**Kick-off: diced test wafer in its shipper**

Thin-film laboratories need ready-cut test dies to measure track resistance, leakage and breakdown with hand-placed probes. They want them delivered as a diced wafer on grip rings, in a protective shipper. We expect to sell 10,000 mounted wafers a year.

**Wafer and dies**
- Standard 100 mm wafer, 0.525 mm thick, with a 32.5 mm flat. The outer 4 mm can't carry a pattern.
- At least ten dies, 14 x 23 mm within 0.05 mm to suit the customers' probe fixture. Half have plain conductors and half have narrowed ones.
- At least twelve conductors on each die, with probing areas 1.3 mm wide or more. The substrate must not add leakage.

**Carrier**
- Customers' expanders and die pickers take a ring set of 225 mm bore, 241 mm outside and 6 mm height, with diameters within 0.5 mm.
- Each die must come away singly, on a vacuum tip.

**Shipper**
- At most 340 x 350 x 30 mm shut, and 250 g with its contents.
- The dies can be seen without opening it.
- Gloved hands open it with less than 20 N at any one lifting point. It then stays open unaided, and the ring set lifts out without tools.
- Nothing touches the dies' faces when a finger presses the lid with 10 N, or under a 20 g handling shock, either way up.
- It stacks five high.

**Surroundings**
Storage is at 18 to 28 °C and about 50% humidity, for up to a year. The rings and shipper are wiped with isopropanol and used again. Dust must stay out; an airtight seal isn't needed.

**Cost and supply**
This is a mid-priced laboratory consumable, and the packaging should be a small part of its cost. We have a clean assembly room and the usual suppliers to the wafer trade: machine shops, coating and polishing houses, plastics moulders and formers, printers, film converters, sawing services, metal fabricators and foam packers.

---

## What the loads are

Nothing here is powered or hot. The dies need a clean face, the tape must stay taut for a year, and the lid must not reach the wafer.

- **Finger:** 10 N on the lid, directly over the dies.
- **Shock:** 20 g on a 9 g wafer (4.1 cm³ x 2.2 g/cm³) is 1.8 N, carried by the tape.
- **Stack:** four shippers of 220 g put 8.6 N on the lowest, about 2.2 N a foot.

## Main choices

| Question | Chosen | Alternative, and why it loses |
|---|---|---|
| Substrate | Quartz glass | Oxidised silicon: a pinhole in the oxide under a pad leaks into the wafer |
| Die array | 4 x 3 | 5 x 3: its corners lie at 49.6 mm radius, 0.4 mm from the edge |
| Ring joint | Press fit with a lip | Plain press fit: friction alone resists the tape's pull |
| Shipper | Thin formed clamshell | Moulded box: at 255 mm square and 1.5 mm wall, PP weighs about 210 g; 60 g of contents takes it past 250 g |
| Window | Raised above the panel | Level with the panel: 5.8 mm over the dies, less than the 6.4 mm I estimate a 10 N finger bows it |

## Twelve dies from straight cuts

With 0.2 mm streets, the 4 x 3 array has its corners at 44.8 mm radius, so 5.2 mm of edge remains. Nine straight cuts free all the dies. One more die would fit at each end of the middle row, but would need two more cuts and spoil the rectangular array. Twelve already exceeds the need.

The blade goes 0.03 mm into the tape between the dies. The model keeps the edge offcuts in one piece with a 0.05 mm web under the cuts in the surrounding rim; straight cuts at this depth really part them, and the tape holds them.

Each die has fifteen conductors, 5.5 mm long and 0.5 mm apart, inside a guard line. Six dies have plain bars 1.5 mm wide. On the other six, a 0.4 mm neck joins two 1.5 mm square pads. The metal is 150 nm of nickel on 10 nm of chromium for adhesion. At bulk resistivity a neck is about 3 ohm: 0.47 ohm per square x 2.5/0.4. The guard line stays 0.75 mm inside the die's edge, clear of the saw.

## Keeping the tape taut

The tape is 0.1 mm PVC with 0.025 mm of an adhesive that ultraviolet light weakens. It holds the dies during sawing and lets each be picked later. It runs over the inner ring's R1.5 shoulder and down between the rings.

The rings are made with 1.2 mm of interference across the joint, tape included. With 0.45 mm either way on each ring, that becomes 0.3 to 2.1 mm. At the tight end each ring takes about 1.05 mm: 1.05/225.6 x 2,300 MPa is about 11 MPa, well below polycarbonate's yield. Over a year creep and stress cracking govern instead; if the rings craze or slacken on test, the interference or their plastic must change.

The outer ring's lip also catches 0.4 mm under the inner ring's crest. Both corners are rounded, so the lip doesn't cut the tape. The free bore is 225.6 mm and the free outside 240.4 mm; pressed together, the rings take the trade sizes of 225 and 241 mm.

## A shell that opens flat

Base, hinge and lid are one clear PET sheet. The flanges meet 12 mm up, half the 24 mm height. Turned through 180 degrees, the lid therefore rests on its own four bars at bench level.

The hinge is two formed beads, 11.5 and 4 mm high. The deeper one reaches the bench and steadies the open shell. Round notches relieve the hinge's ends.

The lid's skirt has 0.2 mm of play on the deck's wall. Four corner beads catch by about 0.5 mm. They stand 0.4 mm above the middle of their grooves, which draws the flanges together against dust.

## Holding the rings and clearing the dies

The ring groove is 245 mm across at deck level and about 242.4 mm at its drafted foot. Four finger wells cross it on the diagonals and leave 7.5 mm under the rings. Their soles are also the shipper's feet.

Inside the bore, ridges stand 0.4 mm under the tape and the floor 1.1 mm under it. A white liner lies on the ridges and shows through the clear dies, which sets off their dark metal.

Four lid buttons spring 0.5 mm onto the taped inner ring. The lid's circular rib is 1.5 mm above the tape and about 19 mm outside the wafer, even with the wafer 4.5 mm off centre. If the shipper is inverted, the rib catches the tape before the dies reach the window, which stands 8.5 mm above them.

## Materials and processes at 10,000 a year

| Piece | Material | Process | What it asks of the shape |
|---|---|---|---|
| Base and lid | Clear PET, 0.5 mm nominal wall | Thermoformed open on one tool, trimmed together | 3 degrees on snap walls, 7 or more elsewhere; rounded corners; shallow snaps |
| Inner and outer rings | PC | Injection moulded | 1 degree of draft; parting at the crest or lip, so neither is an undercut |
| Dies and rim | Quartz glass | Lapped, polished, diamond sawn | Straight streets, metal clear of the cuts |
| Liner | PP cleanroom sheet | Die cut | Plain round outline |
| Label | Polyester film | Die cut | Rounded corners |

We buy the dicing tape on a 300 mm roll. A thin-film foundry patterns the metal on the whole wafer.

## Order of assembly

1. Polish and metallise the wafer.
2. Stretch the tape over the inner ring, press on the outer ring and trim the margin.
3. Roll on the wafer, saw, rinse and dry it.
4. Cure the tape from below, and from above where the inner ring shades it.
5. Stick the label on the empty shell's lid.
6. Lay in the liner and lower in the rings.
7. Fold the lid over and press its four corners shut.

## Check against the brief

- **Wafer and dies:** met by design; twelve 14 x 23 mm dies, six of each kind, 5.2 mm from the edge. The 0.05 mm tolerance is to be tested at the saw.
- **Conductors:** met; fifteen a die, with 1.5 mm wide probing areas.
- **Leakage:** to be tested; quartz insulates, but surface residue can still leak.
- **Ring set:** nominally 225 x 241 x 6 mm. The 0.5 mm limit is to be tested on fitted rings; the joint is toleranced to 0.45 mm.
- **Single picking:** to be tested after curing.
- **Size:** met; 300 x 315 x 24 mm.
- **Mass:** met; about 220 g, of which the shell is 160 g and the rings 40 g.
- **View:** met; all twelve dies show through the clear window. A label on the window would hide one die almost wholly, most of a second, part of a third and a little of a fourth, so it lies on the flat panel in front of the circular rib. Its nearest edge is 88 mm from the shipper's centre, and the dies reach only about 50 mm, however the rings are turned.
- **Opening:** to be tested; I estimate 10 N at a tab.
- **Staying open:** met; the shell is formed open, and the lid lies flat on the bench.
- **Lifting out:** to be tested with gloves; the wells leave only 7.5 mm under the rings for a fingertip.
- **10 N finger:** to be tested; the estimated 6.4 mm bow leaves about 2 mm.
- **20 g shock:** to be tested; at an estimated 0.26 mm of sag per g, the tape alone lets the dies move 5.2 mm of the 8.5 mm available, and the lid's buttons give as well. Inverted, they take about 11 N from the 56 g ring set; their give has to be worked out against the 3.3 mm left.
- **Stack of five:** to be tested. Nothing locates the feet sideways until they, or the hinge's trough, meet the lid's raised window or border.
- **Storage and wiping:** to be tested, chiefly tape ageing, creep in the rings and stress cracking of their polycarbonate, which the PVC's plasticiser can cause.
- **Dust:** to be tested; the flanges touch but don't seal.
- **Cost:** not costed; the shell's and rings' share of the mounted wafer's cost has to be worked out from suppliers' prices. One forming tool and reusable rings keep packaging simple.

The hinge is the weakest point. I expect the sheet to thin there to about 0.23 mm and push up the rear snaps with 16 N, while they hold 17 to 25 N. At the low end that leaves 1 N between two estimates, so it isn't shown that the shell stays shut. A thicker hinge could spring the shell open, so its gauge and the rear snaps come first on the first article. Unless the measured forces lie well apart, the hinge must be made more supple or the rear snaps deeper before release. The lid's buttons also touch the tape's adhesive side, so a missed top cure would make them stick.

design.py (build123d, millimetres) builds the pieces and their assembly, and ends with product, the parts list, where each made piece names the folder of its shop programs. Its other words: bodies: what moves as one, the first standing still; joins: how the copies of a body hold; joints: a tree, each at 0 in the pose drawn; after: joints that move first; holds_by: the pair that keeps a setting, or hand, or load; flexible: thin and springy; stops: copies that meet at the end of a range; order: each copy with the way it comes from, and how far; show: about six seconds of the product at work; comes_out: pulls right out; flexes: a piece that bends as the hinge; bends: pressed aside as the other moves; yearly: how many are made in a year; spec: the ratings, loads, sizes and flows of such a product; turn: leaves its place by turning; tolerances: datums, sizes and fits that matter, by piece.

FILE: design.py
"""A diced 100 mm test wafer on tape and grip rings, in a thermoformed clamshell shipper."""

from math import radians, sqrt, tan

from build123d import *


# Wafer: quartz, to the sizes of SEMI M1 for 100 mm
WAFER_D, WAFER_T = 100, 0.525
WAFER_FLAT = 32.5
WAFER_AT, WAFER_TURN = (4, -2), 23
DIE_W, DIE_L = 14, 23
STREET, SCORE = 0.2, 0.03  # the saw's kerf, and its depth in the tape
OVERRUN = 10  # of the saw, past the wafer's edge
WEB = 0.05  # under the cuts in the rim: it keeps the offcuts one piece
COLUMNS, ROWS = 4, 3
GUARD_W, GUARD_L, TRACK = 12.5, 21.5, 0.4
ELECTRODE_W, ELECTRODE_L = 1.5, 5.5
ELECTRODE_PITCH, ELECTRODE_COUNT = (2, 6), (5, 3)
METAL_T = 0.02  # the film is 150 nm of nickel on 10 nm of chromium, and is only drawn thicker

# Grip rings for wafers to 200 mm, tape and liner
RING_BORE, RING_JOINT, RING_OD, RING_H = 225, 233, 241, 6
RING_DRAFT, RING_EDGE, SHOULDER_R = 1, 0.4, 1.5
LIP, LIP_ANGLE, LIP_R, CREST_Z = 0.5, 45, 0.7, 2.7  # the outer lip locks the tape under the inner crest
RING_PRESS = 1.2  # interference on the tape, across; the rings are drawn free, and take the sizes above once fitted
RING_LIMIT = 0.45  # each way, on each ring's mean diameter at the joint
TAPE_T = 0.125
LINER_D, LINER_AT = 200, (-5, 5)
LINER_T = 0.15

# Shell: base, hinge and lid are one sheet, formed lying open; sizes are those of the inner faces, which lie on the tool
SHEET, PLAY = 0.5, 0.2
FLANGE_Z = 12  # the flanges meet at half the height, so the open lid lies on the bench
WALL_DRAFT, DRAFT, STEP_DRAFT, BLEND = 3, 7, 20, 1
DECK_W, DECK_R = 290, 30
FLANGE_W, FLANGE_R, BACK_R, GRIP = 300, 5, 26, 11
SNAP_Z, SNAP_ARC, SNAP_R, SNAP_DEPTH = 15, 20, 2, 0.8  # catches by 0.5, and opens with about 10 N at a tab
SNAP_PRESS = 0.4  # the beads stand this far above their grooves, and draw the flanges together
HINGE_L, HINGE_AT, HINGE_W = 270, 150, 5
HINGE_H, HINGE_R = 4, 2  # of the lid's bead; the base's reaches the bench, so the open shell can't tip back

# Base
DECK_Z, SEAT_Z, RIDGE_Z, FLOOR_Z, DECK_EDGE = 18.5, 8, 13.5, 12.8, 1.5
POCKET_D, RIDGE_OD, RIDGE_ID = 245, 220, 188
WELL_W, WELL_REACH = 24, 151
WELL_FROM = 78

# Lid
PANEL_Z, BORDER_Z, BORDER_EDGE = 20.3, 22, 2.5
WINDOW_Z = 23
PANEL_W, PANEL_R = 264, 9
LUG_H, LUG_AT = 1, 120
BAR_L, BAR_W, BAR_AT = 100, 8, 137.5
BOSS_AT, BOSS_W, BOSS_ARC = 129.5, 11, 28
RIB_D, RIB_W, SPOKE_REACH = 156, 9, 118.5
RIB_DEPTH = 4.8
BUTTON_D = 4.5
BUTTON_PRESS = 0.5  # the taped inner ring springs the buttons up so far
TAB_W, TAB_AT = 40, 91
LABEL_W, LABEL_R, LABEL_AT = 38, 3, (0, -107)  # on the panel, between the rib and the front border
LABEL_T = 0.1

FLAT_X = sqrt(WAFER_D**2 - WAFER_FLAT**2) / 2
SITES = [Pos((column - (COLUMNS - 1) / 2) * (DIE_W + STREET), (row - (ROWS - 1) / 2) * (DIE_L + STREET))
         for row in range(ROWS) for column in range(COLUMNS)]
STREETS_X = [(n - COLUMNS / 2) * (DIE_W + STREET) for n in range(COLUMNS + 1)]
STREETS_Y = [(n - ROWS / 2) * (DIE_L + STREET) for n in range(ROWS + 1)]
EDGE = FLANGE_W / 2
FOLD_Y = HINGE_AT + HINGE_W / 2 + BLEND


def lean(height, angle):
    return height * tan(radians(angle))


# The rings' moulds part where the rounded crest is widest and the rounded lip narrowest
INNER_PARTING = CREST_Z + lean(LIP_R, LIP_ANGLE / 2)
OUTER_PARTING = CREST_Z - lean(LIP, 90 - LIP_ANGLE) - lean(LIP_R, LIP_ANGLE / 2)


def wafer_outline():
    with BuildSketch() as outline:
        Circle(WAFER_D / 2)
        split(bisect_by=Plane.YZ.offset(-FLAT_X))
    return outline.face()


def saw_cuts():
    """Nine straight cuts across the mounted wafer."""
    with BuildSketch() as cuts:
        with Locations([(x, 0) for x in STREETS_X]):
            Rectangle(STREET, 2 * WAFER_D)
        with Locations([(0, y) for y in STREETS_Y]):
            Rectangle(2 * WAFER_D, STREET)
        Circle(WAFER_D / 2 + OVERRUN, mode=Mode.INTERSECT)
    return cuts.sketch


def make_die():
    with BuildPart() as part:
        with BuildSketch():
            Rectangle(DIE_W, DIE_L)
        extrude(amount=WAFER_T)
    return part.part


def make_wafer_rim():
    """What the saw leaves of the wafer round its twelve dies."""
    with BuildPart() as part:
        with BuildSketch():
            add(wafer_outline())
            Rectangle(2 * STREETS_X[-1] + STREET, 2 * STREETS_Y[-1] + STREET, mode=Mode.SUBTRACT)
        extrude(amount=WAFER_T)
        with BuildSketch(Plane.XY.offset(WEB)):
            add(saw_cuts())
        extrude(amount=WAFER_T, mode=Mode.SUBTRACT)
    return part.part


def metal_film(waist):
    """One die's pattern: a guard line round fifteen pairs of probe pads, each joined by a track of this width."""
    with BuildPart() as part:
        with BuildSketch():
            Rectangle(GUARD_W, GUARD_L)
            offset(amount=-TRACK, mode=Mode.SUBTRACT)
            with GridLocations(*ELECTRODE_PITCH, *ELECTRODE_COUNT):
                Rectangle(waist, ELECTRODE_L)
                with GridLocations(0, ELECTRODE_L - ELECTRODE_W, 1, 2):
                    Rectangle(ELECTRODE_W, ELECTRODE_W)
        extrude(amount=METAL_T)
    return part.part


def make_bar_pattern():
    return metal_film(ELECTRODE_W)


def make_neck_pattern():
    return metal_film(TRACK)


def joint_line(skin, top, draft=RING_DRAFT):
    """The rings' joint as (r, z), skin outside the inner ring: foot, root of the lip, crest, head."""
    r, z = RING_JOINT / 2 + skin, CREST_Z - lean(skin, LIP_ANGLE / 2)
    low = z - lean(LIP, 90 - LIP_ANGLE)
    return (r - LIP - lean(low, draft), 0), (r - LIP, low), (r, z), (r - lean(top - z, draft), top)


def round_off(section, *corners):
    for corner, radius in corners:
        fillet(section.vertices().sort_by_distance(corner)[0], radius)


def grip_ring(joint, wall, parting, radii):
    """A hoop between the joint, rounded by these radii wherever the tape runs, and a wall drafted from the mould's parting."""
    top = joint[-1][1]
    side = 1 if wall < RING_JOINT / 2 else -1
    draft, free = side * RING_DRAFT, side * RING_PRESS / 4
    joint, wall = [(r + free, z) for r, z in joint], wall + free
    upper, under = (wall + lean(top - parting, draft), top), (wall + lean(parting, draft), 0)
    with BuildPart() as part:
        with BuildSketch(Plane.XZ) as section:
            Polygon(*joint, upper, (wall, parting), under, align=None)
            round_off(section, *zip(joint, radii))
            chamfer([section.vertices().sort_by_distance(edge)[0] for edge in (upper, under)], RING_EDGE)
        revolve()
    return part.part


def make_inner_ring():
    return grip_ring(joint_line(0, RING_H - TAPE_T), RING_BORE / 2, INNER_PARTING, (RING_EDGE, LIP_R, LIP_R, SHOULDER_R))


def make_outer_ring():
    return grip_ring(joint_line(TAPE_T, RING_H, -RING_DRAFT), RING_OD / 2, OUTER_PARTING,
                     (SHOULDER_R, LIP_R - TAPE_T, LIP_R + TAPE_T, RING_EDGE))


def make_tape():
    """The film as it lies: stretched over the inner ring, drawn through the joint and trimmed flush beneath."""
    with BuildPart() as part:
        for skin, mode in ((TAPE_T, Mode.ADD), (0, Mode.SUBTRACT)):
            foot, root, crest, head = joint_line(skin, RING_H - TAPE_T + skin)
            with BuildSketch(Plane.XZ) as section:
                Polygon((0, 0), foot, root, crest, head, (0, head[1]), align=None)
                round_off(section, (root, LIP_R - skin), (crest, LIP_R + skin), (head, SHOULDER_R + skin))
            revolve(mode=mode)
        with BuildSketch(Plane.XY.offset(RING_H)), Locations(WAFER_AT):
            add(saw_cuts(), rotation=WAFER_TURN)
        extrude(amount=-SCORE, mode=Mode.SUBTRACT)
    return part.part


def make_liner():
    with BuildPart() as part:
        with BuildSketch():
            Circle(LINER_D / 2)
        extrude(amount=LINER_T)
    return part.part


def make_label():
    with BuildPart() as part:
        with BuildSketch():
            RectangleRounded(LABEL_W, LABEL_W, LABEL_R)
        extrude(amount=LABEL_T)
    return part.part


def flange_outline(tabs):
    """The trim line as far as the fold: two pull tabs at the front of the lid, a full-width grip on the base."""
    front, back = -EDGE if tabs else -EDGE - GRIP, HINGE_AT - HINGE_W / 2
    with BuildSketch() as outline:
        with Locations((0, front)):
            Rectangle(FLANGE_W, back - front, align=(Align.CENTER, Align.MIN))
        fillet(outline.vertices().group_by(Axis.Y)[-1], BACK_R)
        if tabs:
            with Locations((-TAB_AT, front - GRIP / 2), (TAB_AT, front - GRIP / 2)):
                Trapezoid(TAB_W, GRIP, 45, rotation=180)
        fillet(outline.vertices().filter_by_position(Axis.Y, -FLANGE_W, 0), FLANGE_R)
        Rectangle(HINGE_L, FOLD_Y, align=(Align.CENTER, Align.MIN))
        fillet(outline.vertices().group_by(Axis.Y)[-2], FLANGE_R)  # round notches keep the hinge's ends from tearing
    return outline.face()


def snap_beads(skin, rise=0):
    """Four round beads, pressed into the wall at its corners, where it is stiff."""
    r = DECK_R - lean(SNAP_Z - FLANGE_Z, WALL_DRAFT) - SNAP_DEPTH + SNAP_R
    with BuildPart() as bead:
        with BuildSketch(Plane.XZ), Locations((r, 0)):
            Circle(SNAP_R - skin)
        revolve(revolution_arc=SNAP_ARC)
        for turn, side in ((0, 180), (SNAP_ARC, 0)):
            with Locations(Rot(Z=turn) * Pos(r, 0) * Rot(Z=side)):
                Sphere(SNAP_R - skin, arc_size3=180, align=None)
    corner = Pos(DECK_W / 2 - DECK_R, DECK_W / 2 - DECK_R, SNAP_Z + rise) * Rot(Z=45 - SNAP_ARC / 2)
    return [Rot(Z=turn) * corner * bead.part for turn in range(0, 360, 90)]


def emboss(form, outline, foot, top, skin, draft=STEP_DRAFT, edge=BLEND):
    """Raises or sinks an outline from one level of a form to another, drafted and blended."""
    grow = skin if top > foot else -skin
    with BuildPart() as part:
        add(form)
        with BuildSketch(Plane.XY.offset(foot + skin)):
            add(outline)
            if skin:
                offset(amount=grow * lean(1, 45 - draft / 2))
        extrude(amount=top - foot, taper=draft, mode=Mode.ADD if top > foot else Mode.SUBTRACT)
        new = part.edges(Select.LAST).sort_by(Axis.X).sort_by(Axis.Y)
        roots, tips = (new.filter_by_position(Axis.Z, z + skin - 0.01, z + skin + 0.01) for z in (foot, top))
        fillet(tips, edge + grow)
        fillet(roots, BLEND - grow)
    return part.part


def hinge_bead(skin, tip, edge, shut):
    """The flange with its bead of the hinge. Open, a round crest lies between the two beads; shut, they are one loop."""
    way = 1 if tip > FLANGE_Z else -1
    grow, roots = way * skin, (-1,) if shut else (-1, 1)
    with BuildSketch() as bead:
        Trapezoid(HINGE_W + 2 * grow, abs(tip - FLANGE_Z) + grow, 90 - DRAFT, align=(Align.CENTER, Align.MIN))
        fillet(bead.vertices().group_by(Axis.Y)[-1], edge + grow)
    with BuildPart() as part:
        with BuildSketch(Plane.YZ.shift_origin((0, 0, FLANGE_Z))) as section:
            Polygon((-FLANGE_W, -BORDER_Z), (FLANGE_W, -BORDER_Z), (FLANGE_W, 0),
                    (HINGE_AT, 0), (HINGE_AT, skin), (-FLANGE_W, skin), align=None)
            with Locations((HINGE_AT, 0)):
                add(bead.sketch, rotation=90 - 90 * way, mode=Mode.ADD if way > 0 else Mode.SUBTRACT)
            round_off(section, *[((HINGE_AT + side * (HINGE_W / 2 + grow), skin), BLEND - grow) for side in roots])
        extrude(amount=FLANGE_W, both=True)
    return part.part


def base_form(skin, shut=True):
    """All that lies under the base's inner face, moved out by skin."""
    flange = hinge_bead(skin, SHEET, BLEND, shut)
    deck = emboss(flange, RectangleRounded(DECK_W, DECK_W, DECK_R), FLANGE_Z, DECK_Z, skin, WALL_DRAFT, DECK_EDGE)
    sole, seat, floor, ridge, top = (z + skin for z in (SHEET, SEAT_Z, FLOOR_Z, RIDGE_Z, DECK_Z))
    side = skin * lean(1, 45 - DRAFT / 2)
    outer, inner, step = POCKET_D / 2 - side, RIDGE_OD / 2 + side, RIDGE_ID / 2
    with BuildPart() as part:
        add(deck)
        with BuildSketch(Plane.XZ) as pocket:  # a groove for the rings, round a floor that backs liner, tape and wafer
            Polygon((0, floor), (step - DECK_EDGE, floor), (step, ridge), (inner, ridge), (inner + lean(ridge - seat, DRAFT), seat),
                    (outer - lean(top - seat, DRAFT), seat), (outer, top), (EDGE, top), (EDGE, BORDER_Z), (0, BORDER_Z), align=None)
            turns = pocket.vertices().filter_by_position(Axis.X, 1, outer + 1).sort_by(Axis.Y)
            round_off(pocket, *[(p, BLEND - skin) for p in turns[:3]], *[(p, 2 * BLEND + skin) for p in turns[3:]])
        revolve(mode=Mode.SUBTRACT)
        with BuildSketch(Plane.XY.offset(top + 1)):  # four finger wells: the feet, which in a stack stand over the bosses
            with PolarLocations((WELL_FROM + WELL_REACH) / 2, 4, 45):
                SlotOverall(WELL_REACH - WELL_FROM - 2 * side, WELL_W - 2 * side)
        extrude(amount=sole - top - 1, taper=DRAFT, mode=Mode.SUBTRACT)
        fillet(part.new_edges.sort_by(Axis.X).sort_by(Axis.Y), BLEND + skin)
        fillet(part.edges().filter_by_position(Axis.Z, sole - 0.01, sole + 0.01), 3 * BLEND - skin)
        add(snap_beads(skin), mode=Mode.SUBTRACT)
    return part.part


def lid_form(skin, shut=True):
    """All that lies under the lid's inner face, moved out by skin."""
    with BuildSketch() as skirt:
        RectangleRounded(DECK_W + 2 * PLAY, DECK_W + 2 * PLAY, DECK_R + PLAY)
    with BuildSketch() as panel:  # its corners are stepped in
        RectangleRounded(PANEL_W - 2 * LUG_H, PANEL_W - 2 * LUG_H, PANEL_R)
        with PolarLocations((PANEL_W - LUG_H) / 2, 4):
            Trapezoid(2 * LUG_AT, LUG_H, STEP_DRAFT, rotation=-90)
        fillet(panel.vertices(Select.LAST).sort_by(Axis.X).sort_by(Axis.Y), BORDER_EDGE)
    with BuildSketch() as bars:
        with PolarLocations(BAR_AT, 4):
            SlotOverall(BAR_L, BAR_W, rotation=90)
    with BuildSketch() as bosses:  # they sit on the deck when the lid is shut
        with BuildLine(mode=Mode.PRIVATE):
            arc = CenterArc((0, 0), BOSS_AT, 45 - BOSS_ARC / 2, BOSS_ARC)
        with PolarLocations(0, 4):
            SlotArc(arc, BOSS_W)
    with BuildSketch() as rib:
        Circle((RIB_D + RIB_W) / 2)
        for turn in (45, -45):
            SlotOverall(2 * SPOKE_REACH, RIB_W, rotation=turn)
        fillet(rib.vertices().filter_by(lambda v: Vector(v).length < RIB_D / 2 + RIB_W), RIB_W / 4)
    with BuildSketch() as window:
        Circle((RIB_D - RIB_W) / 2)
    with BuildSketch() as buttons:
        with PolarLocations(SPOKE_REACH - RIB_W / 2, 4, 45):
            Circle(BUTTON_D / 2)
    rib_z = PANEL_Z - RIB_DEPTH
    form = emboss(hinge_bead(skin, FLANGE_Z + HINGE_H, HINGE_R, shut), skirt, FLANGE_Z, BORDER_Z, skin, WALL_DRAFT, BORDER_EDGE)
    form = emboss(form, panel, BORDER_Z, PANEL_Z, skin)
    form = emboss(form, bars, BORDER_Z, 2 * FLANGE_Z - SHEET, skin)
    form = emboss(form, bosses, PANEL_Z, DECK_Z, skin)
    form = emboss(form, rib, PANEL_Z, rib_z, skin, DRAFT)
    form = emboss(form, window, rib_z, WINDOW_Z, skin, DRAFT, 2 * BLEND)
    form = emboss(form, buttons, rib_z, SEAT_Z + RING_H - BUTTON_PRESS, skin)
    return form - snap_beads(PLAY + skin, SNAP_PRESS)


def shell(over, under, outline):
    """The sheet between two forms, trimmed to an outline."""
    with BuildPart() as part:
        extrude(outline, amount=2 * BORDER_Z, dir=(0, 0, 1))
        add(over, mode=Mode.INTERSECT)
        add(under, mode=Mode.SUBTRACT)
    return part.part


def make_base():
    return shell(base_form(0), base_form(-SHEET), flange_outline(tabs=False))


def make_lid():
    return shell(lid_form(SHEET), lid_form(0), flange_outline(tabs=True))


if __name__ == "__main__":
    seat = Location((0, 0, SEAT_Z))
    wafer = Location((*WAFER_AT, SEAT_Z + RING_H), WAFER_TURN)
    faces = [wafer * site * Pos(Z=WAFER_T) for site in SITES]
    assembly = Compound(children=[
        Location() * make_base(),  # Base-1
        Location() * make_lid(),  # Lid-1
        Location((*LABEL_AT, PANEL_Z + SHEET)) * make_label(),  # Label-1
        Location((*LINER_AT, RIDGE_Z)) * make_liner(),  # Liner-1
        seat * make_inner_ring(),  # Inner ring-1
        seat * make_tape(),  # Tape-1
        seat * make_outer_ring(),  # Outer ring-1
        wafer * make_wafer_rim(),  # Wafer rim-1
        *[wafer * site * make_die() for site in SITES],  # Die
        *[face * make_bar_pattern() for face in faces[::2]],  # Bar pattern
        *[face * make_neck_pattern() for face in faces[1::2]],  # Neck pattern
    ])


def lower(*copies):
    return {"put": list(copies), "from": UP, "travel": 30}


def joint_limits(crest_d):
    """Limits on a free ring's two lands, below and above the crest."""
    return {"features": [{"at": [0, 0, z], "d": d, "size": [-RING_LIMIT, RING_LIMIT]}
                         for z, d in ((OUTER_PARTING, crest_d - 2 * LIP), (INNER_PARTING, crest_d))]}


DIES = {f"Die-{n + 1}": f"{('Bar', 'Neck')[n % 2]} pattern-{n // 2 + 1}" for n in range(len(SITES))}
PICKED = "Die-3"  # the tape's tack holds every die alike, and each can be picked; this one alone has the joint
UP = [0, 0, 1]
FOLD = {"at": [0, FOLD_Y, FLANGE_Z], "axis": [-1, 0, 0]}
FILM = {"material": "nickel", "finish": "dark grey nickel"}

product = {
    "name": "Diced wafer on grip rings in a clamshell shipper",
    "yearly": 10000,
    "pieces": {
        # the two halves of one sheet, from one tool and one trim: nothing is cut or joined at the fold
        "Base": {"folder": "base", "material": "PET", "finish": "clear"},
        "Lid": {"folder": "lid", "material": "PET", "finish": "clear", "flexible": True},
        "Label": {"folder": "label", "material": "polyester film", "finish": "white plastic"},
        "Liner": {"folder": "liner", "material": "PP", "finish": "white plastic"},  # spunbonded cleanroom sheet
        "Inner ring": {"folder": "inner_ring", "material": "PC", "finish": "#d2b818 plastic"},
        "Outer ring": {"folder": "outer_ring", "material": "PC", "finish": "#d04a36 plastic"},
        "Tape": {"bought": "UV-release dicing tape, 0.1 PVC film with 0.025 acrylic adhesive, roll 300 wide",
                 "material": "PVC", "finish": "clear", "flexible": True},
        "Wafer rim": {"folder": "wafer_rim", "material": "quartz glass", "finish": "clear"},
        "Die": {"folder": "die", "material": "quartz glass", "finish": "clear"},
        # outside work: a thin-film foundry evaporates the metal on the whole polished wafer and patterns it by lift-off
        "Bar pattern": {"bought": "foundry thin film, 10 nm Cr + 150 nm Ni, bar mask", **FILM},
        "Neck pattern": {"bought": "foundry thin film, 10 nm Cr + 150 nm Ni, neck mask", **FILM},
    },
    "tolerances": {"Inner ring": joint_limits(RING_JOINT + RING_PRESS / 2),
                   "Outer ring": joint_limits(RING_JOINT + 2 * TAPE_T - RING_PRESS / 2)},
    "bodies": {
        "base": ["Base-1", "Liner-1"],
        "lid": ["Lid-1", "Label-1"],
        "rings": ["Inner ring-1", "Tape-1", "Outer ring-1", "Wafer rim-1",
                  *[copy for pair in DIES.items() if PICKED not in pair for copy in pair]],
        "die": [PICKED, DIES[PICKED]],
    },
    "joins": [
        ["Label-1", "Lid-1", "glue"],
        ["Liner-1", "Base-1", "rests"],
        ["Tape-1", "Inner ring-1", "press"],  # the outer ring's hoop tension pinches the skirt all round
        ["Outer ring-1", "Tape-1", "press"],
        ["Outer ring-1", "Inner ring-1", "snap"],  # lip under crest, with the tape between them
        *[[copy, "Tape-1", "glue"] for copy in ("Wafer rim-1", *DIES) if copy != PICKED],  # the tape's own adhesive
        *[[film, die, "glue"] for die, film in DIES.items()],
    ],
    "joints": [
        # the fold of the sheet; the beads hold the lid shut, and open it lies on the bench
        {"name": "lid", "type": "hinge", "on": "base", "moves": "lid", **FOLD,
         "range": [0, 180], "flexes": "Lid-1", "holds_by": ["Lid-1", "Base-1"]},
        # once the lid is open the rings lie free in their groove and are lifted right away
        {"name": "lift", "type": "slide", "on": "base", "moves": "rings", "at": [0, 0, SEAT_Z], "axis": UP,
         "range": [0, 60], "comes_out": True, "holds_by": "hand", "after": {"lid": 180}},
        # the die is pushed from below, peels off the tape and hangs on a vacuum tip
        {"name": "pick", "type": "slide", "on": "rings", "moves": "die", "at": [*WAFER_AT, SEAT_Z + RING_H], "axis": UP,
         "range": [0, 30], "comes_out": True, "holds_by": [PICKED, "Tape-1"], "after": {"lid": 180}},
    ],
    "stops": [{"joint": "lid", "at": 0, "between": ["Lid-1", "Base-1"]}],  # flange on flange all round, bosses on the deck
    "bends": [["Lid-1", "Base-1"], ["Lid-1", "Tape-1"], ["Lid-1", "Inner ring-1"]],  # the skirt at the beads, the spokes at the buttons
    "order": [
        # one wafer, metallised whole; it is sawn only when it lies on the taut tape
        {"group": "wafer", "steps": [{"put": ["Wafer rim-1", *DIES]}, lower(*DIES.values())]},
        {"group": "ring set", "steps": [
            {"put": ["Inner ring-1"]},
            lower("Tape-1"),  # a 300 square, clamped by its margin on the expander and stretched warm by 2%
            lower("Outer ring-1"),  # pressed on flush; then the margin is trimmed off
            lower("@wafer"),  # rolled on, sawn, rinsed; the tape is cured, from above too where the ring shades it, so the buttons don't stick
        ]},
        {"group": "labelled lid", "steps": [{"put": ["Lid-1"]}, lower("Label-1")]},  # while the shell is empty
        {"put": ["Base-1"]},
        lower("Liner-1"),
        lower("@ring set"),
        {**lower("@labelled lid"), "turn": {**FOLD, "angle": 180}},  # folded over, and pressed shut at the corners
    ],
    "show": [
        {"move": {"lid": 180}, "seconds": 1.5},
        {"move": {"lift": 50}, "seconds": 1},
        {"move": {"pick": 30}, "seconds": 1},
        {"move": {"pick": 0}, "seconds": 0.5},
        {"move": {"lift": 0}, "seconds": 1},
        {"move": {"lid": 0}, "seconds": 1.5},
    ],
    "spec": {"wafer": 100, "range_c": [18, 28], "watts": 0, "size": [300, 315, 24], "grams": 220,
             "mates": [["Wafer rim-1", "wafer 100", [*WAFER_AT, SEAT_Z + RING_H], UP],
                       ["Inner ring-1", "grip ring bore 225"], ["Outer ring-1", "grip ring outside 241"]]},
}
